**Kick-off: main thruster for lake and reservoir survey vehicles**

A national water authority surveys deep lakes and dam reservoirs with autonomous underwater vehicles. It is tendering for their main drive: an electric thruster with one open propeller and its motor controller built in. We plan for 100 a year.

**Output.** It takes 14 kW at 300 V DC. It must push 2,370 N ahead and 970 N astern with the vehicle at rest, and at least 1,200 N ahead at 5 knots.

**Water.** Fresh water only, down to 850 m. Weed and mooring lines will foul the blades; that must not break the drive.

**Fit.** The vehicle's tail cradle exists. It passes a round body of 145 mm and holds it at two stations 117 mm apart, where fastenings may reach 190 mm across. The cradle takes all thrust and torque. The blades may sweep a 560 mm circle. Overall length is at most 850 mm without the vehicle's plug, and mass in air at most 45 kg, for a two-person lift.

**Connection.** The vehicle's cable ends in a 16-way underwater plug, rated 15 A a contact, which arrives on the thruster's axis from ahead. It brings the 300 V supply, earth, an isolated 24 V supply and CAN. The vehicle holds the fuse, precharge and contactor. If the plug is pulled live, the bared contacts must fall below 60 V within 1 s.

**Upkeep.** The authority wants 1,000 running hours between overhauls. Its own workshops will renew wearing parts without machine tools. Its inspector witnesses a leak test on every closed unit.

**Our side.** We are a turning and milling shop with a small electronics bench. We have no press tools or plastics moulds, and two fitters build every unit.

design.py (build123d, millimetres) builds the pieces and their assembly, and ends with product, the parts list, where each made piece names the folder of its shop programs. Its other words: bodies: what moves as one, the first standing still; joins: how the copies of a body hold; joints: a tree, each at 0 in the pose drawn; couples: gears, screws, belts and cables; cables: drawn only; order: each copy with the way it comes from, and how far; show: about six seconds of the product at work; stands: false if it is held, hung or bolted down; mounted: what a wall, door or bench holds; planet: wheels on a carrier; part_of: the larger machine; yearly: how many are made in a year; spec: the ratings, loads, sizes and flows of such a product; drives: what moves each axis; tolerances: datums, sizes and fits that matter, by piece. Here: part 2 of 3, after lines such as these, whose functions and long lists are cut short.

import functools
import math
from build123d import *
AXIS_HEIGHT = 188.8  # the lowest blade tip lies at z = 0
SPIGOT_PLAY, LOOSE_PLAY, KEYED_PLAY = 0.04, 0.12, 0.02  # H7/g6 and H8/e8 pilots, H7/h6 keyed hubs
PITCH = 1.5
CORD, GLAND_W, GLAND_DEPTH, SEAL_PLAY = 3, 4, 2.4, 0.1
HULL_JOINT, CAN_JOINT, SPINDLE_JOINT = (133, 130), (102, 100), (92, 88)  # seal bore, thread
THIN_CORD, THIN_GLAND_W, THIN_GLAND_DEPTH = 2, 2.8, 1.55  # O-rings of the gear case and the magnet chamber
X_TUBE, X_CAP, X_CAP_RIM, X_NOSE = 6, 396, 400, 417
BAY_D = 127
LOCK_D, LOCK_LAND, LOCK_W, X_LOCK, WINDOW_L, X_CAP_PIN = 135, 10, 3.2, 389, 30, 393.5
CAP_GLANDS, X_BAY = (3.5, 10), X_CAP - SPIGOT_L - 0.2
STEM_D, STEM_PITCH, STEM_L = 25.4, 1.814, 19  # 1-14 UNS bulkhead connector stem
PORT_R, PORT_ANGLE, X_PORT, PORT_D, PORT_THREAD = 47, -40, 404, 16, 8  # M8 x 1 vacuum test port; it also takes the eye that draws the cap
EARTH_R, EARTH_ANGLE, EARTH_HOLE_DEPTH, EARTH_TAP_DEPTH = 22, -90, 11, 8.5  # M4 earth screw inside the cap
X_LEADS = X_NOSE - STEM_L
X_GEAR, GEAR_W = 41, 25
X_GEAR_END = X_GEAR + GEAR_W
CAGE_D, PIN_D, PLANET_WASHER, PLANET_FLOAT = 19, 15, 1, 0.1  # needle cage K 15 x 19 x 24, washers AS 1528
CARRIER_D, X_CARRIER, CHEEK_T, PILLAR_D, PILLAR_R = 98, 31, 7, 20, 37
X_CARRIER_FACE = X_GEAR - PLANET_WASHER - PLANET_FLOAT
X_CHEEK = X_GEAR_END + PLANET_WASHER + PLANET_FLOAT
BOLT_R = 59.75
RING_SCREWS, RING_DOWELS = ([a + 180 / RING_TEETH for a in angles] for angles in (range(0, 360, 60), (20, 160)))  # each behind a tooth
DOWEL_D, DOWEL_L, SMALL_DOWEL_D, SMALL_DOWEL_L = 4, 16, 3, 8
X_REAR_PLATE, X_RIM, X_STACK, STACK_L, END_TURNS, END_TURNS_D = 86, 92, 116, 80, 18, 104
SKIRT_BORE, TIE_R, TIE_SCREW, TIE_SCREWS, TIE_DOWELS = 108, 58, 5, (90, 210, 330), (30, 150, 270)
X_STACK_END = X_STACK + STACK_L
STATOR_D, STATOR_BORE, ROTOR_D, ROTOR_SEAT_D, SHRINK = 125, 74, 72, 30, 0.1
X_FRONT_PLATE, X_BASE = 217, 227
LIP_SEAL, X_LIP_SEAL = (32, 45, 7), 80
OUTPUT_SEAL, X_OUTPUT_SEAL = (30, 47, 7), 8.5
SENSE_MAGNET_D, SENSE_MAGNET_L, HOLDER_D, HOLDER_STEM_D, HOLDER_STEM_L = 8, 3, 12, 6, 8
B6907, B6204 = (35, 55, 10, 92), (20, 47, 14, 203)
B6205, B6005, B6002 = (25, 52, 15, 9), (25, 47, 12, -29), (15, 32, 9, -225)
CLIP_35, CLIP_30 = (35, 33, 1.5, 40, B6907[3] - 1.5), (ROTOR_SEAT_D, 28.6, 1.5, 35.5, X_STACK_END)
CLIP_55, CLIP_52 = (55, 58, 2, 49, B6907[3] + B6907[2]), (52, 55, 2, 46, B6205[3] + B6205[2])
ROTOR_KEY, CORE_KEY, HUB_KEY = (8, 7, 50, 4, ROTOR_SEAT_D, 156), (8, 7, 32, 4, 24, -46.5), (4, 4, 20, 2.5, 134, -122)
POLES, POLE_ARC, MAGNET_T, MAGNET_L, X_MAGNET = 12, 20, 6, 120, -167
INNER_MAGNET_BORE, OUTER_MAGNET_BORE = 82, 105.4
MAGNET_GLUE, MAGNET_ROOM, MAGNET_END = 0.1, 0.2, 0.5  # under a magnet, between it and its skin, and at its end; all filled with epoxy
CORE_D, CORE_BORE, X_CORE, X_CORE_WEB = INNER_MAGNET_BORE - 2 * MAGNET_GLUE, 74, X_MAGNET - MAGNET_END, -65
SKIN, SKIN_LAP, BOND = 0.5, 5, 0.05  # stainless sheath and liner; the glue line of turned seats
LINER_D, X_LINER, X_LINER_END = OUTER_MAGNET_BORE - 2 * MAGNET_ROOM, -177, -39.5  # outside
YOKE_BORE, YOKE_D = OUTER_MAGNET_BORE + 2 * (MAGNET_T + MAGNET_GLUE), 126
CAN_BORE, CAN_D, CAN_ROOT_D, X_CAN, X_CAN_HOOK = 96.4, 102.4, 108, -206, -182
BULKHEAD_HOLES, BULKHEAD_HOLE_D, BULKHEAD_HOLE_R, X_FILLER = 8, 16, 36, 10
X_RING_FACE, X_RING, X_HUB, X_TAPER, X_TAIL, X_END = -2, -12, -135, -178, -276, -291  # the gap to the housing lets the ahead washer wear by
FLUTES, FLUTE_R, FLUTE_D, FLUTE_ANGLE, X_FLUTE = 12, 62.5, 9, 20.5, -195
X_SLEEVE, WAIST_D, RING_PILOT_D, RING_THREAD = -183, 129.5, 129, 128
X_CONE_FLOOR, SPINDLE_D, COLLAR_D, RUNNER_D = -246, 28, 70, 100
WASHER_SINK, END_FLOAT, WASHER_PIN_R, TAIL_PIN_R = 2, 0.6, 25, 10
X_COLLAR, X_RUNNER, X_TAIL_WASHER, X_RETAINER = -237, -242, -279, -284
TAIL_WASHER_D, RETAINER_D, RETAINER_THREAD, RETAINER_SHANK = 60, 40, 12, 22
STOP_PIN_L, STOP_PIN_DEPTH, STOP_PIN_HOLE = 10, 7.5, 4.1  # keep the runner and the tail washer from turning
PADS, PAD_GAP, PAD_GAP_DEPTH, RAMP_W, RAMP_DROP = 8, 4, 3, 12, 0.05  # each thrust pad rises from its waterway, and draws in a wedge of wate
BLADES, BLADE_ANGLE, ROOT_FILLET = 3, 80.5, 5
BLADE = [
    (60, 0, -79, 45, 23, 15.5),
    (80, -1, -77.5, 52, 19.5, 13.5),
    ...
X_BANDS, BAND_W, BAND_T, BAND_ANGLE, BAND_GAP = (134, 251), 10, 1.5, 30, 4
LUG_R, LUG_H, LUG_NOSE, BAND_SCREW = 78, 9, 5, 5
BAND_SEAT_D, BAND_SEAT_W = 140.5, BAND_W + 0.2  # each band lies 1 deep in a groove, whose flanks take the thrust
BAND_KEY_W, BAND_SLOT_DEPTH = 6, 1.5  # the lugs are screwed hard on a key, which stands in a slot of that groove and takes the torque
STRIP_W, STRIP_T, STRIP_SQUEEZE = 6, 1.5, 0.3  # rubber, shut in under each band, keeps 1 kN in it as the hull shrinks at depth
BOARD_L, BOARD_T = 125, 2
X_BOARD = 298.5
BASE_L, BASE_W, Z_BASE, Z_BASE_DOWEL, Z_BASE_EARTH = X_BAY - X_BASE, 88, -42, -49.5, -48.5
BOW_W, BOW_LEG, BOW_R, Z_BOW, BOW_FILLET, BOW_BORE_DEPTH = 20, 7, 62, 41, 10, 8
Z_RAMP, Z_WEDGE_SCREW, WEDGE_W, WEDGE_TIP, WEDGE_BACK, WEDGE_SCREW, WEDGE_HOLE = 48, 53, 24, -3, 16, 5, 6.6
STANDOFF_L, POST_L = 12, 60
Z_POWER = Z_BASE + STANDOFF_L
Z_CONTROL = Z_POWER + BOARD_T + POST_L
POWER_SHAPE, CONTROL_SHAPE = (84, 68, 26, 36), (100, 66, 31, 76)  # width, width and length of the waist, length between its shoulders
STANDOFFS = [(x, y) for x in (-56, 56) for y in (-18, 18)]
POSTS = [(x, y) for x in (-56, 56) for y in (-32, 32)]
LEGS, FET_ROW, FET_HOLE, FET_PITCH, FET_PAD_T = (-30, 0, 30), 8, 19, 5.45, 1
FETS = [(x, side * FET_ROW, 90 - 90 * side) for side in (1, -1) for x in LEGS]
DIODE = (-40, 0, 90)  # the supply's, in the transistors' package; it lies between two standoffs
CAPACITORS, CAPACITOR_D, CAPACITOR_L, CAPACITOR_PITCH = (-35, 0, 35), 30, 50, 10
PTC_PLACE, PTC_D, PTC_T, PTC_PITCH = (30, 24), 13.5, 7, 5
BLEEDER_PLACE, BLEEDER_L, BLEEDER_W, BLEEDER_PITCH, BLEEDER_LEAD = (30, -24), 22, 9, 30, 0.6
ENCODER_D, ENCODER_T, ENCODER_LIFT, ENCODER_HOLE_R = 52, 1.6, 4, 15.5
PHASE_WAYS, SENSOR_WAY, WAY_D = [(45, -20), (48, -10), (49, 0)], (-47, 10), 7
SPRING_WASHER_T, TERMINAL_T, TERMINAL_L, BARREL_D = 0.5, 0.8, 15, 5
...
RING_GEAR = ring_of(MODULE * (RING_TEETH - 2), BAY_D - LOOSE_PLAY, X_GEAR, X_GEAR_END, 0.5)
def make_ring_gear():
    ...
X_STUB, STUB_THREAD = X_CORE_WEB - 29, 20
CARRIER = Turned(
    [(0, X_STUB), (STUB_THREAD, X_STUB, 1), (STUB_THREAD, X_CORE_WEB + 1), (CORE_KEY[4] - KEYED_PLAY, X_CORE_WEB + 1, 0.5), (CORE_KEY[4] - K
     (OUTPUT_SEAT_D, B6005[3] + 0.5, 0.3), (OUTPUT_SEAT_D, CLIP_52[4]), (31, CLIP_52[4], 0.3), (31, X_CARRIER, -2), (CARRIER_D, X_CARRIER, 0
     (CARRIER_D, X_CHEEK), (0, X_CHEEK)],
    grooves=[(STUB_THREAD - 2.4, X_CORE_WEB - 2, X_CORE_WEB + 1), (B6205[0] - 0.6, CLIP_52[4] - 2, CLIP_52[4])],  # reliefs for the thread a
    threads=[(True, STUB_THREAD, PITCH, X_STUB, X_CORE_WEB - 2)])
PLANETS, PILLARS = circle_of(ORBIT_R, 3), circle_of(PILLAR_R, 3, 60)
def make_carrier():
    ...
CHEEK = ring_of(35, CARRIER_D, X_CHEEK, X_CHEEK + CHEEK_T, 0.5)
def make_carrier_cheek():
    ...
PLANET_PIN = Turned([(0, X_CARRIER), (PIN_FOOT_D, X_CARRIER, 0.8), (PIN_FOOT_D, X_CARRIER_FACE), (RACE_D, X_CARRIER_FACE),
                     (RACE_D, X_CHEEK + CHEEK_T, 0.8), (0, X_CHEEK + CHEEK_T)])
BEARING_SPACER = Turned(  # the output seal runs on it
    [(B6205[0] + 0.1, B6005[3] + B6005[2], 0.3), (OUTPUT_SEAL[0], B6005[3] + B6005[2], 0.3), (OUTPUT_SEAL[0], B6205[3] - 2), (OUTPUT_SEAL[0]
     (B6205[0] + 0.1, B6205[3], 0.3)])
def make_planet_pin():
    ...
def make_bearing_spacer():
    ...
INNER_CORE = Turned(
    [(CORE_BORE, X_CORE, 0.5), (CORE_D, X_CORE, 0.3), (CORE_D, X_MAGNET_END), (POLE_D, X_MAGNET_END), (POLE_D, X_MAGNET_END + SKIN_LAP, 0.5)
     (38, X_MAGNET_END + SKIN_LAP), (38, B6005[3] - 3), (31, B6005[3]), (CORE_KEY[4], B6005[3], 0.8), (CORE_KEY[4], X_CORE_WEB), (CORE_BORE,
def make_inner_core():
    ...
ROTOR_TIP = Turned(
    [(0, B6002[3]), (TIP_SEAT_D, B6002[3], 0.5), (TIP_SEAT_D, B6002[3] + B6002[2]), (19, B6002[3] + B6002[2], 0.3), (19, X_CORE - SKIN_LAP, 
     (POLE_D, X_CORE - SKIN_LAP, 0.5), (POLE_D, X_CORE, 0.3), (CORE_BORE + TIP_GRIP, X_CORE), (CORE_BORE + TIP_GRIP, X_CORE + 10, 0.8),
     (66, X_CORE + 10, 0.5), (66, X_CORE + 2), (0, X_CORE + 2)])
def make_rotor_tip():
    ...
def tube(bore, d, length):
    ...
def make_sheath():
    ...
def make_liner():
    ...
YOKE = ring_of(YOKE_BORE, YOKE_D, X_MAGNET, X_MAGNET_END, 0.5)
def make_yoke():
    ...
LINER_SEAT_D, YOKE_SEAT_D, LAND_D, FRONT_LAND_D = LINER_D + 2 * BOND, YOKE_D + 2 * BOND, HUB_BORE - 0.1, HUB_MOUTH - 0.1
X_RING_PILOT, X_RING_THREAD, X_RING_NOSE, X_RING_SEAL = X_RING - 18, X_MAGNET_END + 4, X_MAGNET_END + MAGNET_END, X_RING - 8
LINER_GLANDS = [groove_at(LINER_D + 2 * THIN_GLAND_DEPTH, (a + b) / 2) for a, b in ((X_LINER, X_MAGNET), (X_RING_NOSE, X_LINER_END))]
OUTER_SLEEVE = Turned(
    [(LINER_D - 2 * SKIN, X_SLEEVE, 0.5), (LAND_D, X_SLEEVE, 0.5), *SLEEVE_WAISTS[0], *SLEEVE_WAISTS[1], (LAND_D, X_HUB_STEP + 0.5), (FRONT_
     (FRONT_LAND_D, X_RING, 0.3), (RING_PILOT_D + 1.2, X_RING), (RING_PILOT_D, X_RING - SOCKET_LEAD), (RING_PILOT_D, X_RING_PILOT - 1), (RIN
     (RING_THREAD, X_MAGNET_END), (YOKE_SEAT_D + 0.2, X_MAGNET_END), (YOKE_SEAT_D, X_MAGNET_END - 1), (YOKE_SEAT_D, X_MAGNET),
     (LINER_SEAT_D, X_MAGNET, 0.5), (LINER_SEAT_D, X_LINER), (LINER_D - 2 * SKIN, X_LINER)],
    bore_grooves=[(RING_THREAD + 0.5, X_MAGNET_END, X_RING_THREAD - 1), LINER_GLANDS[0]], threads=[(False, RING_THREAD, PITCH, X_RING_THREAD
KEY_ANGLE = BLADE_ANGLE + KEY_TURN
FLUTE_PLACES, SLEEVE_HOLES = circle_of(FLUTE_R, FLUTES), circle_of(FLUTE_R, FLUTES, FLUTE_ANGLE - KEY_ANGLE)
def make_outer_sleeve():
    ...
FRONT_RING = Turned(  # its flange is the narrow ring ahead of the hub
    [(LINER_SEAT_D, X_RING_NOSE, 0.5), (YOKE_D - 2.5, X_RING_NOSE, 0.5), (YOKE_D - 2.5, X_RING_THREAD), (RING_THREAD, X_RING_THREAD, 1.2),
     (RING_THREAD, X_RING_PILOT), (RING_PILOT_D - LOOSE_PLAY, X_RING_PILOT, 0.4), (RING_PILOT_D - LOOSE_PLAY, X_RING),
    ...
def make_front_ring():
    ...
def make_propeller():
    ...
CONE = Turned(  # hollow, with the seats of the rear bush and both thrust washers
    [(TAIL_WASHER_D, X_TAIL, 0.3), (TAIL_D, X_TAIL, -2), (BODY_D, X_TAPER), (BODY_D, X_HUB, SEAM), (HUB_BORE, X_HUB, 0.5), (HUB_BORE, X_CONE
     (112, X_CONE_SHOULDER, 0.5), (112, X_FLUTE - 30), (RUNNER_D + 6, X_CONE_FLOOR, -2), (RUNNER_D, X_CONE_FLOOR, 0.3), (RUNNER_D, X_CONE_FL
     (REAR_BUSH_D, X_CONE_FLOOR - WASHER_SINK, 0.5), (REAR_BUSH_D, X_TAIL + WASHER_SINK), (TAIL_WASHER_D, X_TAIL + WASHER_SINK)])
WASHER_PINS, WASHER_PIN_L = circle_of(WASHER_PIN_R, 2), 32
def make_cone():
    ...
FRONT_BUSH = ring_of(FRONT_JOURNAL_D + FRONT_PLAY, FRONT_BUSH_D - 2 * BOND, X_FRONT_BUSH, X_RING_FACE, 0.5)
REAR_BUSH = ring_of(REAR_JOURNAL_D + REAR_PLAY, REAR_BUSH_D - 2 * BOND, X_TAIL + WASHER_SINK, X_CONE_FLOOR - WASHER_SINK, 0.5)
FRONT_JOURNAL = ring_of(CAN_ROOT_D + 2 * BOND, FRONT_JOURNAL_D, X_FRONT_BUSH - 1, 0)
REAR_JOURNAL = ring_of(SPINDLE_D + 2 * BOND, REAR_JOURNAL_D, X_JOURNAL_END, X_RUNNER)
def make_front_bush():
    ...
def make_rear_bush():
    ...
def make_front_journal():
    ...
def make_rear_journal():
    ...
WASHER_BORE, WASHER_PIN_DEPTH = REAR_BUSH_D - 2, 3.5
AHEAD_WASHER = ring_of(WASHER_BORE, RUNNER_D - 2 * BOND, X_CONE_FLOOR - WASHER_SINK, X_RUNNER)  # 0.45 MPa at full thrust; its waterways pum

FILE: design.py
ASTERN_WASHER = ring_of(WASHER_BORE, TAIL_WASHER_D - 2 * BOND, X_TAIL_WASHER, X_TAIL + WASHER_SINK)


def thrust_washer(washer):
    """Its running face, with the pads, is the upper one."""
    top, side = washer.length, PAD_GAP / 2
    with BuildPart() as part:
        revolve(washer.section(), axis=Axis.Z)
        for k in range(PADS):
            with BuildSketch(Plane.YZ.rotated((0, 0, (k + 0.5) * 360 / PADS))):
                Polygon((side, top), (-side - RAMP_W, top), (-side, top - RAMP_DROP), (-side, top - PAD_GAP_DEPTH), (side, top - PAD_GAP_DEPTH), align=None)
            extrude(amount=RUNNER_D, mode=Mode.SUBTRACT)
        with Locations(*WASHER_PINS):
            Cylinder(DOWEL_D / 2, WASHER_PIN_DEPTH, align=ABOVE, mode=Mode.SUBTRACT)
    return part.part


def make_ahead_washer():
    return thrust_washer(AHEAD_WASHER)


def make_astern_washer():
    return thrust_washer(ASTERN_WASHER)


RUNNER = Turned([(SPINDLE_D + 0.2, X_RUNNER, 0.3), (RUNNER_D, X_RUNNER, 0.3), (RUNNER_D, X_COLLAR, 0.3), (SPINDLE_D + 0.2, X_COLLAR, 1)])
RUNNER_HOLE_DEPTH = STOP_PIN_L - STOP_PIN_DEPTH + 0.5
TAIL_WASHER = Turned([(RETAINER_THREAD + 1, X_RETAINER, 0.3), (TAIL_WASHER_D, X_RETAINER, 1), (TAIL_WASHER_D, X_JOURNAL_END, 0.3), (RETAINER_THREAD + 1, X_JOURNAL_END, 0.3)])
X_RETAINER_TIP = X_RETAINER + RETAINER_SHANK
RETAINER = Turned([(0, X_END), (RETAINER_D, X_END, 1), (RETAINER_D, X_RETAINER, 0.3), (RETAINER_THREAD, X_RETAINER), (RETAINER_THREAD, X_RETAINER_TIP, 1), (0, X_RETAINER_TIP)],
                  grooves=[(RETAINER_THREAD - 2.4, X_RETAINER, X_RETAINER + 3)], threads=[(True, RETAINER_THREAD, PITCH, X_RETAINER + 3, X_RETAINER_TIP)])
RETAINER_HOLES, RETAINER_HOLE_D = circle_of(15, 4, 45), 4


def make_thrust_runner():
    with BuildPart() as runner:
        revolve(RUNNER.section(), axis=Axis.Z)
        with Locations((0, 0, RUNNER.length)), Locations(*RUNNER_PINS):
            Cylinder(STOP_PIN_HOLE / 2, RUNNER_HOLE_DEPTH, align=BELOW, mode=Mode.SUBTRACT)
    return runner.part


def make_tail_washer():
    with BuildPart() as washer:
        revolve(TAIL_WASHER.section(), axis=Axis.Z)
        with Locations(*TAIL_PINS):
            Hole(STOP_PIN_HOLE / 2)
    return washer.part


def make_retainer():
    with BuildPart() as retainer:
        revolve(RETAINER.section(), axis=Axis.Z)
        with Locations(*RETAINER_HOLES):
            Hole(RETAINER_HOLE_D / 2)
    return retainer.part


# ---------------------------------------------------------------- clamp bands
STRIP_R = BAND_SEAT_D / 2 - STRIP_SQUEEZE
BAND_R = STRIP_R + STRIP_T + BOND
BAND_END = math.degrees(math.asin(BAND_GAP / 2 / BAND_R))


def half_hoop(r, thick, width):
    with BuildPart() as hoop:
        with BuildSketch(Plane.XZ.rotated((0, 0, BAND_END))):
            with Locations((r, 0)):
                Rectangle(thick, width, align=(Align.MIN, Align.CENTER))
        revolve(axis=Axis.Z, revolution_arc=180 - 2 * BAND_END)
    return hoop.part


def make_band_half():
    return half_hoop(BAND_R, BAND_T, BAND_W)


def lug(hole):
    """The screw lies along Z; the hollow back fits the band."""
    with BuildPart() as part:
        with BuildSketch():
            with Locations((LUG_NOSE, 0)):
                Rectangle(3 * LUG_NOSE, BAND_W, align=(Align.MAX, Align.CENTER))
        extrude(amount=LUG_H)
        with Locations((-LUG_R, 0, -BAND_GAP / 2)):
            Cylinder(BAND_R + BAND_T, 2 * BAND_W, rotation=(90, 0, 0), mode=Mode.SUBTRACT)
        Hole(hole / 2)
    return part.part


def make_plain_lug():
    return lug(BAND_SCREW + 0.5)


def make_tapped_lug():
    return lug(BAND_SCREW)


def band_key_outline():
    with BuildSketch() as outline:
        Circle(BAND_W / 2)
        Rectangle(LUG_R - BAND_SLOT_R - 0.2, BAND_KEY_W, align=(Align.MAX, Align.CENTER))
        fillet(outline.vertices().filter_by_position(Axis.X, -BAND_W / 2, 0), 2.5)
    return outline.sketch


def make_band_key():
    with BuildPart() as key:
        extrude(band_key_outline(), amount=BAND_GAP)
        Hole((BAND_SCREW + 0.5) / 2)
    return key.part


# ---------------------------------------------------------------- drive
BASE_R, BASE_MID = BAY_D / 2, X_BOARD - X_BASE
FET_SCREWS = [(x, y + math.copysign(FET_HOLE, y)) for x, y, _ in FETS] + [(DIODE[0] - FET_HOLE, DIODE[1])]  # the last holds the diode
BASE_TAPPED, BASE_HOLE_DEPTH, BASE_TAP_DEPTH = [(BASE_MID + x, y) for x, y in FET_SCREWS + STANDOFFS], 10, 7.5
BOW_FEET, BOW_DOWEL_DEPTH = [(0, side * (BASE_W - BOW_LEG) / 2) for side in (1, -1)], SMALL_DOWEL_L / 2
BASE_SLOT_L, BASE_LIFT = 6, 0.6  # the drive is slid in this much high, so that its thermal paste stays on


def make_drive_base():
    """X runs from the motor plate; z = 0 is the flat top."""
    with BuildPart() as base:
        with BuildSketch(Plane.YZ):
            with Locations((0, -Z_BASE)):
                Circle(BASE_R)
            Rectangle(BASE_W, BASE_R, align=(Align.CENTER, Align.MAX), mode=Mode.INTERSECT)
        extrude(amount=BASE_L)
        with Locations(*BASE_TAPPED):
            add(drilled(3, BASE_HOLE_DEPTH, 0), mode=Mode.SUBTRACT)
        with Locations((BASE_MID, 0)), Locations(*BOW_FEET):
            Cylinder(SMALL_DOWEL_D / 2, BOW_DOWEL_DEPTH + 0.5, align=BELOW, mode=Mode.SUBTRACT)
        with BuildSketch(Plane.YZ):
            with Locations((0, Z_BASE_DOWEL - Z_BASE)):
                SlotOverall(BASE_SLOT_L, STOP_PIN_HOLE, rotation=90)
        extrude(amount=DOWEL_DEPTH, mode=Mode.SUBTRACT)
        with Locations((BASE_L, 0, Z_BASE_EARTH - Z_BASE)):
            add(drilled(4, EARTH_HOLE_DEPTH, 0), rotation=(0, 90, 0), mode=Mode.SUBTRACT)
    return base.part


def bow_outline():
    with BuildSketch() as outline:
        Circle(BOW_R)
        with Locations((0, Z_BASE)):
            Rectangle(BASE_W, BAY_D, align=(Align.CENTER, Align.MIN), mode=Mode.INTERSECT)
        with Locations((0, Z_BOW)):
            RectangleRounded(BASE_W - 2 * BOW_LEG, BAY_D, BOW_FILLET, align=(Align.CENTER, Align.MAX), mode=Mode.SUBTRACT)
    return outline.sketch


def wedge_outline():
    with BuildSketch() as outline:
        Circle(BASE_R)
        with Locations((0, Z_RAMP)):
            Rectangle(WEDGE_W, BASE_R, align=(Align.CENTER, Align.MIN), mode=Mode.INTERSECT)
    return outline.sketch


def beside_ramp(side):
    """What lies over (1) or under (-1) the 45 degree ramp on which bow and wedge meet; Z runs along the hull's axis, from the bow's middle."""
    with BuildSketch(Plane.YZ) as room:
        with Locations((Z_RAMP, BOW_W / 2)):
            Rectangle(BAY_D, BAY_D, rotation=45 - 90 * side, align=(Align.CENTER, Align.MIN))
    return room.sketch


def make_drive_bow():
    with BuildPart() as bow:
        extrude(bow_outline(), amount=BOW_W / 2, both=True)
        extrude(beside_ramp(1), amount=BASE_W, both=True, mode=Mode.SUBTRACT)
        with Locations((0, Z_WEDGE_SCREW, BOW_W / 2)):
            CounterBoreHole(WEDGE_SCREW / 2, (WEDGE_SCREW + 0.5) / 2, BOW_BORE_DEPTH)
        with Locations(*((y, Z_BASE) for _, y in BOW_FEET)):
            add(drilled(SMALL_DOWEL_D + 0.1, BOW_DOWEL_DEPTH + 1, 0), rotation=(90, 0, 0), mode=Mode.SUBTRACT)
    return bow.part


def make_drive_wedge():
    with BuildPart() as wedge:
        extrude(Pos(0, 0, WEDGE_TIP) * wedge_outline(), amount=WEDGE_BACK - WEDGE_TIP)
        extrude(beside_ramp(-1), amount=WEDGE_W, both=True, mode=Mode.SUBTRACT)
        with Locations((0, Z_WEDGE_SCREW)):
            Hole(WEDGE_HOLE / 2)
    return wedge.part


def pin_places(place):
    (poles, pitch, *_), x, y, angle = place
    return [(x + dx, y + dy) for dx, dy in (polar(pitch * (k - (poles - 1) / 2), angle) for k in range(poles))]


def socket_holes(*places):
    return [(place[0][2], pin_places(place)) for place in places]


def waisted(shape, inset=0):
    width, waist_w, waist_l, shoulder_l = shape
    side = [(BOARD_L / 2 - inset, width / 2 - inset), (shoulder_l / 2 + inset, width / 2 - inset), (waist_l / 2 + inset, waist_w / 2 - inset)]
    return [(s * x, s * y) for s in (1, -1) for x, y in side + [(-x, y) for x, y in side[::-1]]]


FET_LEAD_HOLE, CAPACITOR_HOLE, PTC_HOLE = 1.6, 2, 1
PTC_PINS = [(PTC_PLACE[0] + side * PTC_PITCH / 2, PTC_PLACE[1]) for side in (1, -1)]
BLEEDER_PINS = [(BLEEDER_PLACE[0] + side * BLEEDER_PITCH / 2, BLEEDER_PLACE[1]) for side in (1, -1)]
POWER_HOLES = [(3.2, STANDOFFS), (4.3, POSTS), (FET_LEAD_HOLE, [(x + k * FET_PITCH, y) for x, y, _ in FETS for k in (-1, 0, 1)]),
               (FET_LEAD_HOLE, [(DIODE[0], DIODE[1] + k * FET_PITCH) for k in (-1, 0, 1)]), *socket_holes(PHASE_SOCKET, GATE_SOCKET)]
CONTROL_HOLES = [(4.3, POSTS), (CAPACITOR_HOLE, [(x, s * CAPACITOR_PITCH / 2) for x in CAPACITORS for s in (1, -1)]), (PTC_HOLE, PTC_PINS + BLEEDER_PINS),
                 *socket_holes(SUPPLY_SOCKET, SIGNAL_SOCKET, GATE_SOCKET, SENSOR_SOCKET, CONTROL_ENCODER_SOCKET)]
ENCODER_HOLES = [(3.2, circle_of(ENCODER_HOLE_R, 3)), *socket_holes(ENCODER_SOCKET)]


def bare_board(outline, thickness, holes):
    with BuildPart() as board:
        with BuildSketch():
            Polygon(*outline, align=None) if outline else Circle(ENCODER_D / 2)
            for d, places in holes:
                with Locations(*places):
                    Circle(d / 2, mode=Mode.SUBTRACT)
        extrude(amount=thickness)
    return board.part


def make_power_board():
    return bare_board(waisted(POWER_SHAPE), BOARD_T, POWER_HOLES)


def make_control_board():
    return bare_board(waisted(CONTROL_SHAPE), BOARD_T, CONTROL_HOLES)


def make_encoder_board():
    return bare_board(None, ENCODER_T, ENCODER_HOLES)


# ---------------------------------------------------------------- bought parts
def make_cap_screw(d, length):
    """ISO 4762."""
    head, key = {3: (5.5, 2.5), 4: (7, 3), 5: (8.5, 4)}[d]
    with BuildPart() as screw:
        add(revolved(Turned([(0, 0), (d, 0, 0.12 * d), (d, length), (head, length), (head, length + d, 0.1 * d), (0, length + d)])).moved(Pos(0, 0, -length)))
        with BuildSketch(Plane.XY.offset(d)):
            RegularPolygon(key / 2, 6, major_radius=False)
        extrude(amount=-0.55 * d, mode=Mode.SUBTRACT)
    return screw.part


def make_countersunk_screw():
    """ISO 10642 M6 x 16."""
    with BuildPart() as screw:
        add(revolved(Turned([(0, 0), (6, 0, 0.6), (6, 12.28), (13.44, 16), (0, 16)])).moved(Pos(0, 0, -16)))
        with BuildSketch():
            RegularPolygon(2, 6, major_radius=False)
        extrude(amount=-2.6, mode=Mode.SUBTRACT)
    return screw.part


def make_dowel(length, d=DOWEL_D):
    return revolved(Turned([(0, 0), (d, 0, 0.1 * d), (d, length, 0.1 * d), (0, length)]))


def hexagon(af, length, bore):
    with BuildPart() as part:
        with BuildSketch():
            RegularPolygon(af / 2, 6, major_radius=False)
            Circle(bore / 2, mode=Mode.SUBTRACT)
        extrude(amount=length)
    return part.part


def make_lock_nut():
    """ISO 10511 M20 x 1.5."""
    with BuildPart() as nut:
        add(hexagon(30, 18, STUB_THREAD))
        add(tube(STUB_THREAD, 27, 24))
    return nut.part


def make_grommet():
    return revolved(Turned([(5, X_FRONT_PLATE - 1), (WAY_D + 1.4, X_FRONT_PLATE - 1), (WAY_D + 1.4, X_FRONT_PLATE), (WAY_D, X_FRONT_PLATE),
                            (WAY_D, X_BASE), (WAY_D + 1.4, X_BASE), (WAY_D + 1.4, X_BASE + 1), (5, X_BASE + 1)]))


def make_ring_terminal():
    """Its barrel lies along +X."""
    with BuildPart() as terminal:
        with BuildSketch():
            Circle(4.5)
            Rectangle(TERMINAL_L - 5, BARREL_D - 1, align=(Align.MIN, Align.CENTER))
            Circle(4.3 / 2, mode=Mode.SUBTRACT)
        extrude(amount=TERMINAL_T)
        with BuildSketch(Plane.YZ.offset(TERMINAL_L)):
            with Locations((0, BARREL_D / 2 + 0.1)):
                Circle(BARREL_D / 2)
                Circle(1.5, mode=Mode.SUBTRACT)
        extrude(amount=-8)
    return terminal.part


def make_standoff():
    with BuildPart() as standoff:
        with BuildSketch():
            RegularPolygon(5.5 / 2, 6, major_radius=False)
        extrude(amount=STANDOFF_L)
        Cylinder(1.5, 6, align=BELOW)
        with Locations((0, 0, STANDOFF_L)):
            Hole(1.5, 8)
    return standoff.part


def make_o_ring(bore, cord):
    with BuildPart() as ring:
        Torus((bore + cord) / 2, cord / 2)
    return ring.part


def make_lock_cord():
    """Its ends lie at +X."""
    with BuildPart() as cord:
        with BuildSketch(Plane.XZ.rotated((0, 0, 5))):
            with Locations((LOCK_D / 2, 0)):
                Circle(CORD / 2)
        revolve(axis=Axis.Z, revolution_arc=350)
    return cord.part


def make_bearing(bearing):
    """Inner ring, and outer ring with balls and shields."""
    bore, d, width, _ = bearing
    split = bore + 0.32 * (d - bore)
    return tube(bore, split, width), revolved(Turned([(split + 0.2, 0), (d, 0, 0.3), (d, width, 0.3), (split + 0.2, width)]))


def make_circlip(clip):
    _, groove, thick, rim, _ = clip
    with BuildPart() as ring:
        with BuildSketch():
            Circle(max(groove, rim) / 2)
            Circle(min(groove, rim) / 2, mode=Mode.SUBTRACT)
            Rectangle(groove, 4, align=(Align.MAX, Align.CENTER), mode=Mode.SUBTRACT)
        extrude(amount=thick)
    return ring.part


def make_key(key):
    """Lies along Z, with its underside at x = 0."""
    width, height, length, *_ = key
    with BuildPart() as part:
        with BuildSketch(Plane.YZ):
            SlotOverall(length, width, rotation=90)
        extrude(amount=height)
    return part.part


def make_lip_seal(seal):
    """Its rubber coat is 0.2 over the bore; the grease lies at z = 0."""
    shaft, d, width = seal
    return revolved(Turned([(d - 4, 0), (d + 0.2, 0, 0.4), (d + 0.2, width, 0.4), (shaft + 1, width), (shaft + 1, 3.5), (shaft - 0.4, 2), (shaft + 1, 1), (shaft + 4, 1), (shaft + 4, width - 2), (d - 4, width - 2)]))


def make_stator():
    """Twelve-slot stack without its winding; z = 0 is the stack's rear face."""
    with BuildPart() as stator:
        with BuildSketch():
            Circle(STATOR_D / 2)
            Circle(STATOR_BORE / 2, mode=Mode.SUBTRACT)
            with PolarLocations(STATOR_BORE / 2, 12, start_angle=15):
                Rectangle(4, 2.5, mode=Mode.SUBTRACT)
            for angles, width in ((TIE_SCREWS, TIE_SCREW + 0.5), (TIE_DOWELS, DOWEL_D + SPIGOT_PLAY)):
                with PolarLocations(TIE_R + 5, len(angles), start_angle=angles[0]):
                    SlotCenterToCenter(10, width, mode=Mode.SUBTRACT)
        extrude(amount=STACK_L)
    return stator.part


def make_winding():
    """The end turns at one end of the stack."""
    return revolved(Turned([(STATOR_BORE + 5, 0), (END_TURNS_D, 0), (END_TURNS_D, END_TURNS, -5), (STATOR_BORE + 5, END_TURNS, -5)]))


def make_rotor():
    with BuildPart() as rotor:
        with BuildSketch():
            Circle(ROTOR_D / 2)
            Circle(ROTOR_SEAT_D / 2, mode=Mode.SUBTRACT)
            Rectangle(keyway_top(ROTOR_KEY), ROTOR_KEY[0], align=(Align.MIN, Align.CENTER), mode=Mode.SUBTRACT)
            with PolarLocations(23, 8, start_angle=22.5):
                Circle(4, mode=Mode.SUBTRACT)
        extrude(amount=STACK_L)
    return rotor.part


def arc_bar(bore, thick, arc, length):
    with BuildPart() as bar:
        with BuildSketch(Plane.XZ.rotated((0, 0, -arc / 2))):
            with Locations((bore / 2, 0)):
                Rectangle(thick, length, align=(Align.MIN, Align.MIN))
        revolve(axis=Axis.Z, revolution_arc=arc)
    return bar.part


def make_test_plug():
    with BuildPart() as plug:
        add(revolved(Turned([(0, 0), (PORT_THREAD, 0, 0.6), (PORT_THREAD, 10), (9, 10), (9, 11.2), (13, 11.2), (13, 10), (PORT_D - 1, 10), (PORT_D - 1, 13.5, 0.4), (0, 13.5)])).moved(Pos(0, 0, -10)))
        with BuildSketch(Plane.XY.offset(3.5)):
            RegularPolygon(2, 6, major_radius=False)
        extrude(amount=-3, mode=Mode.SUBTRACT)
    return plug.part


def make_connector_shell():
    """z = 0 is the face that bears on the cap; its groove takes a 30 x 2 O-ring."""
    with BuildPart() as shell:
        Cylinder(STEM_D / 2, STEM_L, align=BELOW)
        Cylinder(HEX_AF / 2, X_HEX - X_NOSE, align=ABOVE)
        with BuildSketch(Plane.XY.offset(X_HEX - X_NOSE)):
            RegularPolygon(HEX_AF / 2, 6, major_radius=False)
        extrude(amount=X_SLEEVE_BACK - X_HEX - 1)
        Cylinder(16, X_SLEEVE_BACK + 4 - X_NOSE, align=ABOVE)
        add(tube(29.4, 34.8, 1.55), mode=Mode.SUBTRACT)
        with Locations((0, 0, -STEM_L)):
            Cylinder(9.5, STEM_L, align=ABOVE, mode=Mode.SUBTRACT)
    return shell.part


*CONTACTS, GUIDE_PLACE = [place for count, r in CONTACT_RINGS for place in circle_of(r, count, GUIDE_ANGLE + 360 / count)]


def make_connector_insert():
    length = X_INSERT_FACE - X_SLEEVE_BACK - 4
    with BuildPart() as insert:
        Cylinder(INSERT_D / 2, length, align=ABOVE)
        with Locations((0, 0, length)), Locations(*CONTACTS):
            Cylinder(CONTACT_D / 2 + 1, CONTACT_L / 2, align=ABOVE)
    return insert.part


def make_contact(d, length):
    return revolved(Turned([(0, 0), (d, 0), (d, length, -1), (0, length)]))


LOCKING_SLEEVE = Turned([(32, X_SLEEVE_BACK), (GRIP_D, X_SLEEVE_BACK, 1), (GRIP_D, X_SLEEVE_STEP, 0.5), (MOUTH_D, X_SLEEVE_STEP), (MOUTH_D, X_SLEEVE_MOUTH, 1),
                         (MOUTH_BORE, X_SLEEVE_MOUTH, 0.8), (MOUTH_BORE, X_SLEEVE_BACK + 4), (32, X_SLEEVE_BACK + 4)])


def make_locking_sleeve():
    with BuildPart() as sleeve:
        revolve(LOCKING_SLEEVE.section(), axis=Axis.Z)
        with BuildSketch(Plane.XY.offset(1)):
            with PolarLocations(GRIP_D / 2 - 0.5, GRIP_RIBS):
                Circle(1.7)
        extrude(amount=X_SLEEVE_STEP - X_SLEEVE_BACK - 1.5)
    return sleeve.part


FET_T = 5


def make_transistor():
    """TO-247 on its back, its leads bent up at the origin."""
    with BuildPart() as fet:
        with Locations((0, 4, 0)):
            Box(15.9, 21, FET_T, align=(Align.CENTER, Align.MIN, Align.MIN))
        with Locations((0, -0.3, 2.1)), GridLocations(FET_PITCH, 0, 3, 1):
            Box(1.2, 4.5, 0.6, align=(Align.CENTER, Align.MIN, Align.MIN))
            Box(1.2, 0.6, STANDOFF_L + BOARD_T - FET_PAD_T - 1.6, align=(Align.CENTER, Align.MIN, Align.MIN))
        with Locations((0, FET_HOLE)):
            Hole(1.8)
    return fet.part


def make_insulator():
    with BuildPart() as pad:
        with Locations((0, 1.5, 0)):
            Box(20, 25, FET_PAD_T, align=(Align.CENTER, Align.MIN, Align.MIN))
        with Locations((0, FET_HOLE)):
            Hole(1.6)
    return pad.part


def make_capacitor():
    with BuildPart() as capacitor:
        Cylinder(CAPACITOR_D / 2, CAPACITOR_L, align=ABOVE)
        fillet(capacitor.edges().filter_by(GeomType.CIRCLE), 1.5)
        with GridLocations(0, CAPACITOR_PITCH, 1, 2):
            Cylinder(CAPACITOR_HOLE / 2 - 0.1, BOARD_T + 1.5, align=BELOW)
    return capacitor.part


def make_ptc():
    with BuildPart() as ptc:
        with Locations((0, 0, PTC_D / 2 + 2)):
            Cylinder(PTC_D / 2, PTC_T, rotation=(90, 0, 0))
        fillet(ptc.edges().filter_by(GeomType.CIRCLE), 2)
        with Locations((0, 0, -BOARD_T - 1)), GridLocations(PTC_PITCH, 0, 2, 1):
            Cylinder(PTC_HOLE / 2 - 0.1, BOARD_T + 5, align=ABOVE)
    return ptc.part


def make_bleeder():
    """Lies 1 over the board, with its leads bent down."""
    middle = 1 + BLEEDER_W / 2
    with BuildPart() as bleeder:
        with Locations((0, 0, middle)):
            Box(BLEEDER_L, BLEEDER_W, BLEEDER_W)
            Box(BLEEDER_PITCH, BLEEDER_LEAD, BLEEDER_LEAD)
        with Locations((0, 0, -BOARD_T - 1)), GridLocations(BLEEDER_PITCH, 0, 2, 1):
            Box(BLEEDER_LEAD, BLEEDER_LEAD, BOARD_T + 1 + middle + BLEEDER_LEAD / 2, align=ABOVE)
    return bleeder.part


def socket_floor(kind):
    """The plug leaves along its Z: upward, or along +Y if the socket lies on its side."""
    return Plane((0, 0, kind[3] / 2), x_dir=(-1, 0, 0), z_dir=(0, 1, 0)) if kind[7] else Plane.XY.offset(SOCKET_FLOOR)


def plug_outline(kind):
    """One corner is cut off, so that the plug goes in one way only."""
    x, y = kind[6] / 2 - 0.7, kind[3] / 2 - 0.7
    with BuildSketch(socket_floor(kind)) as outline:
        Polygon((-x, -y), (x, -y), (x, 0.4 * y), (x - 0.6 * y, y), (-x, y), align=None)
    return outline.sketch


def make_socket(kind):
    poles, pitch, hole, width, depth, _, length, _ = kind
    with BuildPart() as part:
        with Locations(socket_floor(kind).offset(-SOCKET_FLOOR)):
            Box(length, width, depth, align=ABOVE)
        extrude(plug_outline(kind), amount=depth, mode=Mode.SUBTRACT)
        with GridLocations(pitch, 0, poles, 1):
            Cylinder(hole / 2 - 0.1, BOARD_T + 1, align=BELOW)
    return part.part


def make_plug(kind):
    with BuildPart() as part:
        extrude(plug_outline(kind), amount=kind[5] - SOCKET_FLOOR)
    return part.part


# ---------------------------------------------------------------- assembly
def on_axis(x, angle=0, flip=False):
    """Lays a piece's Z along the axis with its origin at station x, turned by angle; flipped, its Z points aft."""
    return Pos(x, 0, AXIS_HEIGHT) * Location(Plane.YZ) * Rot(0, 0, angle) * Rot(180 * flip, 0, 0)


def in_drive(x, y, z, angle=0, hanging=False):
    return Pos(X_BOARD + x, y, AXIS_HEIGHT + z) * Rot(0, 0, angle) * Rot(180 * hanging, 0, 0)


def on_power(place):
    return in_drive(*place[1:3], Z_POWER + BOARD_T, place[3])


def under_control(place):
    return in_drive(*place[1:3], Z_CONTROL, place[3], hanging=True)


def key_place(key, angle):
    return on_axis(key[5], angle) * Pos(key[4] / 2 - key[3], 0, 0)


X_ENCODER = X_BASE + ENCODER_LIFT
ON_ENCODER = on_axis(X_ENCODER + ENCODER_T) * Pos(*ENCODER_SOCKET[1:3]) * Rot(0, 0, ENCODER_SOCKET[3])
BAND_HALVES = [on_axis(x, BAND_ANGLE + turn) for x in X_BANDS for turn in (0, 180)]
LUG_SEAT = Pos(LUG_R, BAND_GAP / 2, 0) * Rot(-90, 0, 0)
PLAIN_LUGS = [on_axis(x, BAND_ANGLE) * Rot(0, turn, 0) * LUG_SEAT for x in X_BANDS for turn in (0, 180)]
TAPPED_LUGS = [on_axis(x, BAND_ANGLE + 180) * Rot(0, turn, 0) * LUG_SEAT for x in X_BANDS for turn in (0, 180)]
EARTH_SEATS = [on_axis(X_LEADS, EARTH_ANGLE, flip=True) * Pos(EARTH_R, 0) * Rot(0, 0, 90), on_axis(X_BAY) * Pos(0, Z_BASE_EARTH) * Rot(0, 0, 160)]
PLUG_SEATS = [on_axis(X_PORT, PORT_ANGLE) * Pos(PORT_R, 0), on_axis(X_FILLER) * Pos(*FILLER) * Rot(180, 0, 0)]
WEDGE_SEAT = on_axis(X_BOARD + WEDGE_BACK) * Pos(0, Z_WEDGE_SCREW)
POST_ENDS = [in_drive(*p, z, hanging=z < 0) for z in (Z_POWER, Z_CONTROL + BOARD_T) for p in POSTS]
POLE_ANGLES = [360 * k / POLES for k in range(POLES)]

if __name__ == "__main__":
    bearing_6907, bearing_6204, bearing_6205, bearing_6005, bearing_6002 = map(make_bearing, (B6907, B6204, B6205, B6005, B6002))

    hull_o_ring, can_o_ring, spindle_o_ring = (make_o_ring(seal - 5, CORD) for seal, _ in (HULL_JOINT, CAN_JOINT, SPINDLE_JOINT))  # as stretched on their spigots
    plate_o_ring, sleeve_o_ring, liner_o_ring = (make_o_ring(bore, THIN_CORD) for bore in (BAY_D - 3.2, RING_PILOT_D - 3.2, LINER_D - 0.8))
    m3x8, m3x12, m4x8, m4x20, m4x35, m5x25, m5x30, m5x120 = (make_cap_screw(*size) for size in ((3, 8), (3, 12), (4, 8), (4, 20), (4, 35), (5, 25), (5, 30), (5, 120)))
    planet, planet_pin, needle_cage, planet_washer = make_planet(), make_planet_pin(), tube(PIN_D, CAGE_D, GEAR_W - 1), tube(PIN_D + 0.1, 28, PLANET_WASHER)
    inner_magnet, outer_magnet = (arc_bar(bore, MAGNET_T, POLE_ARC, MAGNET_L) for bore in (INNER_MAGNET_BORE, OUTER_MAGNET_BORE))
    potting = arc_bar(LINER_SEAT_D, (YOKE_BORE - LINER_SEAT_D) / 2, 360 / POLES - POLE_ARC, MAGNET_L + MAGNET_END)
    band_half, band_strip, plain_lug, tapped_lug, band_key = make_band_half(), half_hoop(STRIP_R, STRIP_T, STRIP_W), make_plain_lug(), make_tapped_lug(), make_band_key()
    dowel, washer_pin, stop_pin, small_dowel = make_dowel(DOWEL_L), make_dowel(WASHER_PIN_L), make_dowel(STOP_PIN_L), make_dowel(SMALL_DOWEL_L, SMALL_DOWEL_D)
    cheek_screw, winding, contact, grommet = make_countersunk_screw(), make_winding(), make_contact(CONTACT_D, CONTACT_L / 2), make_grommet()
    transistor, insulator, capacitor, standoff, post = make_transistor(), make_insulator(), make_capacitor(), make_standoff(), hexagon(7, POST_L, 4)
    encoder_spacer, spring_washer, ring_terminal = tube(3.2, 6, ENCODER_LIFT), tube(4.3, 9, SPRING_WASHER_T), make_ring_terminal()
    port_plug, plug_o_ring = make_test_plug(), make_o_ring(9.5, 1.5)
    gate_socket, gate_plug, encoder_socket, encoder_plug = make_socket(PA_12), make_plug(PA_12), make_socket(PA_6), make_plug(PA_6)

    assembly = Compound(children=[
        on_axis(HOUSING.x0, BAND_ANGLE) * make_housing(),  # Housing-1
        on_axis(FRONT_CAP.x0, PORT_ANGLE) * make_front_cap(),  # Front cap-1
        on_axis(X_CAP_PIN, BAND_ANGLE) * Pos(CAP_LAND_D / 2 - CAP_PIN_DEPTH, 0) * Rot(0, 90, 0) * small_dowel,  # Cap pin-1
        on_axis(X_LOCK, BAND_ANGLE - 90) * make_lock_cord(),  # Lock cord-1
        on_axis(BULKHEAD.x0) * make_bulkhead(),  # Bulkhead-1
        on_axis(CAN.x0) * make_can(),  # Can-1
        on_axis(SPINDLE.x0) * make_spindle(),  # Spindle-1
        *[on_axis(x) * hull_o_ring for x in gland_stations(X_TUBE, 1) + gland_stations(X_CAP, -1, CAP_GLANDS)],  # Hull O-ring
        *[on_axis(x) * can_o_ring for x in gland_stations(0, -1)],  # Can O-ring
        *[on_axis(x) * spindle_o_ring for x in gland_stations(X_CAN, 1)],  # Spindle O-ring
        PLUG_SEATS[0] * port_plug,  # Test plug-1
        PLUG_SEATS[1] * port_plug,  # Filler screw-1
        *[seat * Pos(0, 0, 0.6) * plug_o_ring for seat in PLUG_SEATS],  # Plug O-ring
        on_axis(X_NOSE) * make_connector_shell(),  # Connector shell-1
        on_axis(X_NOSE + 0.775) * make_o_ring(30, 2),  # Connector O-ring-1
        on_axis(X_SLEEVE_BACK + 4) * make_connector_insert(),  # Connector insert-1
        *[on_axis(X_INSERT_FACE + CONTACT_L / 2) * Pos(*p) * contact for p in CONTACTS],  # Contact
        on_axis(X_INSERT_FACE) * Pos(*GUIDE_PLACE) * make_contact(GUIDE_D, X_GUIDE - X_INSERT_FACE),  # Guide pin-1
        on_axis(LOCKING_SLEEVE.x0, 10) * make_locking_sleeve(),  # Locking sleeve-1
        *[seat * ring_terminal for seat in EARTH_SEATS],  # Earth terminal
        *[seat * Pos(0, 0, TERMINAL_T) * spring_washer for seat in EARTH_SEATS],  # Earth washer
        *[seat * Pos(0, 0, TERMINAL_T + SPRING_WASHER_T) * m4x8 for seat in EARTH_SEATS],  # Earth screw
        *[place * band_half for place in BAND_HALVES],  # Band half
        *[place * band_strip for place in BAND_HALVES],  # Band strip
        *[place * plain_lug for place in PLAIN_LUGS],  # Plain lug
        *[place * tapped_lug for place in TAPPED_LUGS],  # Tapped lug
        *[place * Pos(0, 0, -BAND_GAP) * band_key for place in PLAIN_LUGS],  # Band key
        *[place * Pos(0, 0, LUG_H) * m5x30 for place in PLAIN_LUGS],  # Band screw
        on_axis(X_STACK) * make_stator(),  # Motor stator-1
        *[place * winding for place in (on_axis(X_STACK, flip=True), on_axis(X_STACK_END))],  # Motor winding
        on_axis(X_STACK) * make_rotor(),  # Motor rotor-1
        on_axis(MOTOR_SHAFT.x0) * make_motor_shaft(),  # Motor shaft-1
        key_place(ROTOR_KEY, 0) * make_key(ROTOR_KEY),  # Rotor key-1
        on_axis(CLIP_30[4]) * make_circlip(CLIP_30),  # Rotor circlip-1
        on_axis(MAGNET_HOLDER.x0) * make_magnet_holder(),  # Magnet holder-1
        on_axis(X_SENSE_MAGNET) * revolved(Turned([(0, 0), (SENSE_MAGNET_D, 0, 0.2), (SENSE_MAGNET_D, SENSE_MAGNET_L, 0.2), (0, SENSE_MAGNET_L)])),  # Encoder magnet-1
        on_axis(REAR_PLATE.x0) * make_rear_plate(),  # Rear plate-1
        on_axis(X_RIM_SEAL) * plate_o_ring,  # Plate O-ring-1
        on_axis(X_LIP_SEAL) * make_lip_seal(LIP_SEAL),  # Lip seal-1
        on_axis(B6907[3]) * bearing_6907[0],  # Rear motor bearing inner-1
        on_axis(B6907[3]) * bearing_6907[1],  # Rear motor bearing outer-1
        on_axis(CLIP_35[4]) * make_circlip(CLIP_35),  # Shaft circlip-1
        on_axis(CLIP_55[4]) * make_circlip(CLIP_55),  # Plate circlip-1
        on_axis(FRONT_PLATE.x0) * make_front_plate(),  # Front plate-1
        *[on_axis(X_FRONT_PLATE - 1) * Pos(*p) * grommet for p in FRONT_PLATE_HOLES["lead"][1]],  # Grommet
        on_axis(B6204[3]) * bearing_6204[0],  # Front motor bearing inner-1
        on_axis(B6204[3]) * bearing_6204[1],  # Front motor bearing outer-1
        on_axis(X_SPRING_SEAT - 3) * tube(40, 46.5, 3),  # Wave spring-1
        *[on_axis(X_BASE, a) * Pos(TIE_R, 0) * m5x120 for a in TIE_SCREWS],  # Tie screw
        *[on_axis(x - DOWEL_L / 2, a) * Pos(TIE_R, 0) * dowel for x in (X_STACK, X_STACK_END) for a in TIE_DOWELS],  # Stator dowel
        on_axis(RING_GEAR.x0) * make_ring_gear(),  # Ring gear-1
        *[on_axis(X_GEAR, a, flip=True) * Pos(BOLT_R, 0) * m4x35 for a in RING_SCREWS],  # Ring screw
        *[on_axis(X_GEAR_END - DOWEL_L / 2, a) * Pos(BOLT_R, 0) * dowel for a in RING_DOWELS],  # Dowel
        on_axis(CARRIER.x0) * make_carrier(),  # Carrier-1
        on_axis(CHEEK.x0) * make_carrier_cheek(),  # Carrier cheek-1
        *[on_axis(X_CHEEK + CHEEK_T) * Pos(*p) * cheek_screw for p in PILLARS],  # Cheek screw
        *[on_axis(PLANET_PIN.x0) * Pos(*p) * planet_pin for p in PLANETS],  # Planet pin
        *[on_axis(PLANET.x0) * Pos(*p) * planet for p in PLANETS],  # Planet
        *[on_axis(X_GEAR + 0.5) * Pos(*p) * needle_cage for p in PLANETS],  # Needle cage
        *[on_axis(x) * Pos(*p) * planet_washer for x in (X_CARRIER_FACE, X_CHEEK - PLANET_WASHER) for p in PLANETS],  # Planet washer
        on_axis(B6205[3]) * bearing_6205[0],  # Output bearing inner-1
        on_axis(B6205[3]) * bearing_6205[1],  # Output bearing outer-1
        on_axis(CLIP_52[4]) * make_circlip(CLIP_52),  # Bulkhead circlip-1
        on_axis(BEARING_SPACER.x0) * make_bearing_spacer(),  # Bearing spacer-1
        on_axis(X_OUTPUT_SEAL, flip=True) * make_lip_seal(OUTPUT_SEAL),  # Output seal-1
        on_axis(B6005[3]) * bearing_6005[0],  # Coupling bearing inner-1
        on_axis(B6005[3]) * bearing_6005[1],  # Coupling bearing outer-1
        on_axis(INNER_CORE.x0) * make_inner_core(),  # Inner core-1
        key_place(CORE_KEY, 0) * make_key(CORE_KEY),  # Core key-1
        on_axis(X_CORE_WEB - 3) * tube(21, 37, 3),  # Core washer-1
        on_axis(X_CORE_WEB - 3, flip=True) * make_lock_nut(),  # Core nut-1
        *[on_axis(X_MAGNET, a) * inner_magnet for a in POLE_ANGLES],  # Inner magnet
        on_axis(ROTOR_TIP.x0) * make_rotor_tip(),  # Rotor tip-1
        on_axis(X_CORE - SKIN_LAP) * make_sheath(),  # Sheath-1
        on_axis(B6002[3]) * bearing_6002[0],  # Tip bearing inner-1
        on_axis(B6002[3]) * bearing_6002[1],  # Tip bearing outer-1
        on_axis(OUTER_SLEEVE.x0, KEY_ANGLE) * make_outer_sleeve(),  # Outer sleeve-1
        on_axis(YOKE.x0) * make_yoke(),  # Yoke-1
        *[on_axis(X_MAGNET, a) * outer_magnet for a in POLE_ANGLES],  # Outer magnet
        *[on_axis(X_MAGNET, a + 180 / POLES) * potting for a in POLE_ANGLES],  # Potting
        on_axis(X_LINER) * make_liner(),  # Liner-1
        *[on_axis((a + b) / 2) * liner_o_ring for _, a, b in LINER_GLANDS],  # Liner O-ring
        on_axis(X_RING_SEAL) * sleeve_o_ring,  # Sleeve O-ring-1
        on_axis(FRONT_RING.x0) * make_front_ring(),  # Front ring-1
        on_axis(FRONT_BUSH.x0) * make_front_bush(),  # Front bush-1
        on_axis(FRONT_JOURNAL.x0) * make_front_journal(),  # Front journal-1
        key_place(HUB_KEY, KEY_ANGLE) * make_key(HUB_KEY),  # Hub key-1
        on_axis(X_HUB, BLADE_ANGLE) * make_propeller(),  # Propeller-1
        on_axis(CONE.x0, FLUTE_ANGLE) * make_cone(),  # Cone-1
        *[on_axis(X_FLUTE, FLUTE_ANGLE, flip=True) * Pos(*p) * m4x20 for p in FLUTE_PLACES],  # Cone screw
        on_axis(REAR_BUSH.x0) * make_rear_bush(),  # Rear bush-1
        on_axis(REAR_JOURNAL.x0) * make_rear_journal(),  # Rear journal-1
        *[on_axis((X_TAIL + X_CONE_FLOOR - WASHER_PIN_L) / 2, FLUTE_ANGLE) * Pos(*p) * washer_pin for p in WASHER_PINS],  # Washer pin
        on_axis(AHEAD_WASHER.x0, FLUTE_ANGLE) * make_ahead_washer(),  # Ahead washer-1
        on_axis(X_TAIL + WASHER_SINK, FLUTE_ANGLE, flip=True) * make_astern_washer(),  # Astern washer-1
        *[on_axis(x + STOP_PIN_DEPTH - STOP_PIN_L) * Pos(*p) * stop_pin for x, places in ((X_COLLAR, RUNNER_PINS), (X_SPINDLE_END, TAIL_PINS)) for p in places],  # Stop pin
        on_axis(RUNNER.x0) * make_thrust_runner(),  # Thrust runner-1
        on_axis(TAIL_WASHER.x0) * make_tail_washer(),  # Tail washer-1
        on_axis(RETAINER.x0) * make_retainer(),  # Retainer-1
        on_axis(X_ENCODER) * make_encoder_board(),  # Encoder board-1
        *[on_axis(X_BASE) * Pos(*p) * encoder_spacer for p in circle_of(ENCODER_HOLE_R, 3)],  # Encoder spacer
        *[on_axis(X_ENCODER + ENCODER_T) * Pos(*p) * m3x12 for p in circle_of(ENCODER_HOLE_R, 3)],  # Encoder screw
        in_drive(-BASE_MID, 0, Z_BASE) * make_drive_base(),  # Drive base-1
        on_axis(X_BASE - DOWEL_L / 2) * Pos(0, Z_BASE_DOWEL) * dowel,  # Base dowel-1
        *[in_drive(*p, Z_BASE - BOW_DOWEL_DEPTH) * small_dowel for p in BOW_FEET],  # Bow dowel
        on_axis(X_BOARD) * make_drive_bow(),  # Drive bow-1
        on_axis(X_BOARD) * make_drive_wedge(),  # Drive wedge-1
        WEDGE_SEAT * tube(5.3, 10, 1),  # Wedge washer-1
        WEDGE_SEAT * Pos(0, 0, 1) * m5x25,  # Wedge screw-1
        *[in_drive(x, y, Z_BASE, a) * insulator for x, y, a in [*FETS, DIODE]],  # Insulator
        *[in_drive(x, y, Z_BASE + FET_PAD_T, a) * transistor for x, y, a in FETS],  # Transistor
        in_drive(*DIODE[:2], Z_BASE + FET_PAD_T, DIODE[2]) * transistor,  # Supply diode-1
        *[in_drive(*p, Z_BASE + FET_PAD_T + FET_T) * m3x12 for p in FET_SCREWS],  # Transistor screw
        *[in_drive(*p, Z_BASE) * standoff for p in STANDOFFS],  # Standoff
        in_drive(0, 0, Z_POWER) * make_power_board(),  # Power board-1
        *[in_drive(*p, Z_POWER + BOARD_T) * m3x8 for p in STANDOFFS],  # Board screw
        *[in_drive(*p, Z_POWER + BOARD_T) * post for p in POSTS],  # Bus post
        *[place * spring_washer for place in POST_ENDS],  # Post washer
        *[place * Pos(0, 0, SPRING_WASHER_T) * m4x8 for place in POST_ENDS],  # Post screw
        in_drive(0, 0, Z_CONTROL) * make_control_board(),  # Control board-1
        *[in_drive(x, 0, Z_CONTROL, hanging=True) * capacitor for x in CAPACITORS],  # Bus capacitor
        in_drive(*PTC_PLACE, Z_CONTROL + BOARD_T) * make_ptc(),  # Discharge resistor-1
        in_drive(*BLEEDER_PLACE, Z_CONTROL + BOARD_T) * make_bleeder(),  # Bleed resistor-1
        on_power(PHASE_SOCKET) * make_socket(POWER_3),  # Phase socket-1
        on_power(PHASE_SOCKET) * make_plug(POWER_3),  # Phase plug-1
        under_control(SUPPLY_SOCKET) * make_socket(POWER_2),  # Supply socket-1
        under_control(SUPPLY_SOCKET) * make_plug(POWER_2),  # Supply plug-1
        under_control(SIGNAL_SOCKET) * make_socket(PA_4),  # Signal socket-1
        under_control(SIGNAL_SOCKET) * make_plug(PA_4),  # Signal plug-1
        under_control(SENSOR_SOCKET) * make_socket(PA_2),  # Thermistor socket-1
        under_control(SENSOR_SOCKET) * make_plug(PA_2),  # Thermistor plug-1
        *[place * gate_socket for place in (on_power(GATE_SOCKET), under_control(GATE_SOCKET))],  # Gate socket
        *[place * gate_plug for place in (on_power(GATE_SOCKET), under_control(GATE_SOCKET))],  # Gate plug
        *[place * encoder_socket for place in (ON_ENCODER, under_control(CONTROL_ENCODER_SOCKET))],  # Encoder socket
        *[place * encoder_plug for place in (ON_ENCODER, under_control(CONTROL_ENCODER_SOCKET))],  # Encoder plug
    ])


# ---------------------------------------------------------------- product
def made(folder, material, finish, threads=()):
    return {"folder": folder, "material": material, "finish": finish, **({"threads": list(threads)} if threads else {})}


def bought(name, material, finish, grams, **more):
    return {"bought": name, "material": material, "finish": finish, "grams": grams, **more}


def stainless(name):
    return {"bought": name, "material": "stainless steel 316", "finish": "stainless steel"}

def o_ring(size, compound="NBR"):
    return {"bought": f"ORING {size}", "material": f"rubber {compound}", "finish": "black rubber"}


def connector(name, socket_name, finish, grams):
    return {f"{name} {part}": bought(f"{socket_name} keyed, latching connector", "PA6", finish, grams) for part in ("socket", "plug")}


def copies(name, count, first=1):
    return [f"{name}-{k}" for k in range(first, first + count)]


def rings(name):
    return [f"{name} bearing inner-1", f"{name} bearing outer-1"]


def put(names, way=None, travel=None, **more):
    return {"put": [names] if isinstance(names, str) else names, **({"from": list(way), "travel": travel} if way else {}), **more}


def group(name, *steps):
    return {"group": name, "steps": list(steps)}


def point(x, y=0, z=0):
    return [x, y, AXIS_HEIGHT + z]


def hinge(name, on, x, y=0, z=0):
    return {"name": name, "type": "hinge", "on": on, "moves": name, "at": point(x, y, z), "axis": list(FORE)}


def lead(d, finish, *corners):
    """Runs straight from corner to corner, and rounds each with a radius of three diameters."""
    spots = [Vector(point(*corner)) for corner in corners]
    ways = [(b - a).normalized() for a, b in zip(spots, spots[1:])]
    through = [(spots[0], ways[0])]
    for spot, before, after in zip(spots[1:], ways, ways[1:]):
        leg = 3 * d * math.tan(math.radians(before.get_angle(after)) / 2)
        through += [(spot - before * leg, before), (spot + after * leg, after)]
    through.append((spots[-1], ways[-1]))
    return {"d": d, "finish": finish, "through": [["housing", list(spot), list(way)] for spot, way in through]}


def into_plug(place, x_turn, y=None):
    """The last two corners of a lead that comes from the hull's mouth into a plug."""
    kind, x, middle, _ = place
    z = Z_POWER + BOARD_T + kind[3] / 2 if place is PHASE_SOCKET else Z_CONTROL - kind[3] / 2
    return [(station, middle if y is None else y, z) for station in (x_turn, X_BOARD + x + kind[5] - SOCKET_FLOOR)]


def from_connector(y, z, x_turn):
    return [(X_NOSE, y, z), (x_turn, y, z)]


def into_terminal(seat, run):
    return [tuple((seat * Pos(TERMINAL_L + along, 0, BARREL_D / 2)).position - Vector(point(0))) for along in (run, 0)]


FORE, AFT, PORT, STARBOARD, UP, DOWN = (1, 0, 0), (-1, 0, 0), (0, 1, 0), (0, -1, 0), (0, 0, 1), (0, 0, -1)
BAND_UP, BAND_DOWN, KEY_UP = (0, *polar(1, BAND_ANGLE + 90)), (0, *polar(1, BAND_ANGLE - 90)), (0, *polar(1, KEY_ANGLE))
ALUMINIUM, STAINLESS, TITANIUM, LAMINATE = "aluminium 6061-T6", "stainless steel 316", "titanium grade 2", "phenolic laminate"
GEAR_STEEL, ALLOY_STEEL = "case-hardening steel 16MnCr5", "alloy steel 42CrMo4"
BLACK = "#0a0a0a hard anodised"
MOTOR = "frameless brushless motor 125 x 80, 300 V 12.3 kW, 18 N m at 6500 r/min, 28 N m peak, class H, with winding thermistor"
CONNECTOR = "subsea bulkhead connector, 16 male contacts, 600 V 15 A each, 1-14 UNS stem, with locking sleeve"
Y_RUN, X_LOOP, X_TURN = 50, 368, 389.5  # leads from the motor run along the wall, outside the bow, and turn back in the cap's hollow
X_WINDING, X_ENCODER_PLUG = X_STACK_END + END_TURNS, X_ENCODER + ENCODER_T + PA_6[3] / 2
BLADE_LOAD = polar(math.hypot(*BLADE[5][:2]), BLADE_ANGLE + math.degrees(math.atan2(BLADE[5][1], BLADE[5][0])))

product = {
    "name": "Open-propeller AUV thruster, 14 kW",
    "yearly": 100,
    "pieces": {
        "Housing": made("housing", ALUMINIUM, BLACK, HOUSING.listed_threads()),
        "Front cap": made("front_cap", ALUMINIUM, BLACK, FRONT_CAP.listed_threads()),
        "Bulkhead": made("bulkhead", ALUMINIUM, BLACK, BULKHEAD.listed_threads()),
        "Can": made("can", "titanium grade 5", "titanium", CAN.listed_threads()),  # Ti-6Al-4V, for its low eddy loss
        "Spindle": made("spindle", TITANIUM, "titanium", SPINDLE.listed_threads() + [thread(False, RETAINER_THREAD, PITCH, (0, 0, 0), (0, 0, TAIL_TAP_DEPTH))]),
        "Band half": made("band_half", STAINLESS, "dark grey"),  # dull-rolled strip
        "Plain lug": made("plain_lug", STAINLESS, "stainless steel"),
        "Tapped lug": made("tapped_lug", STAINLESS, "stainless steel"),
        "Band key": made("band_key", STAINLESS, "stainless steel"),
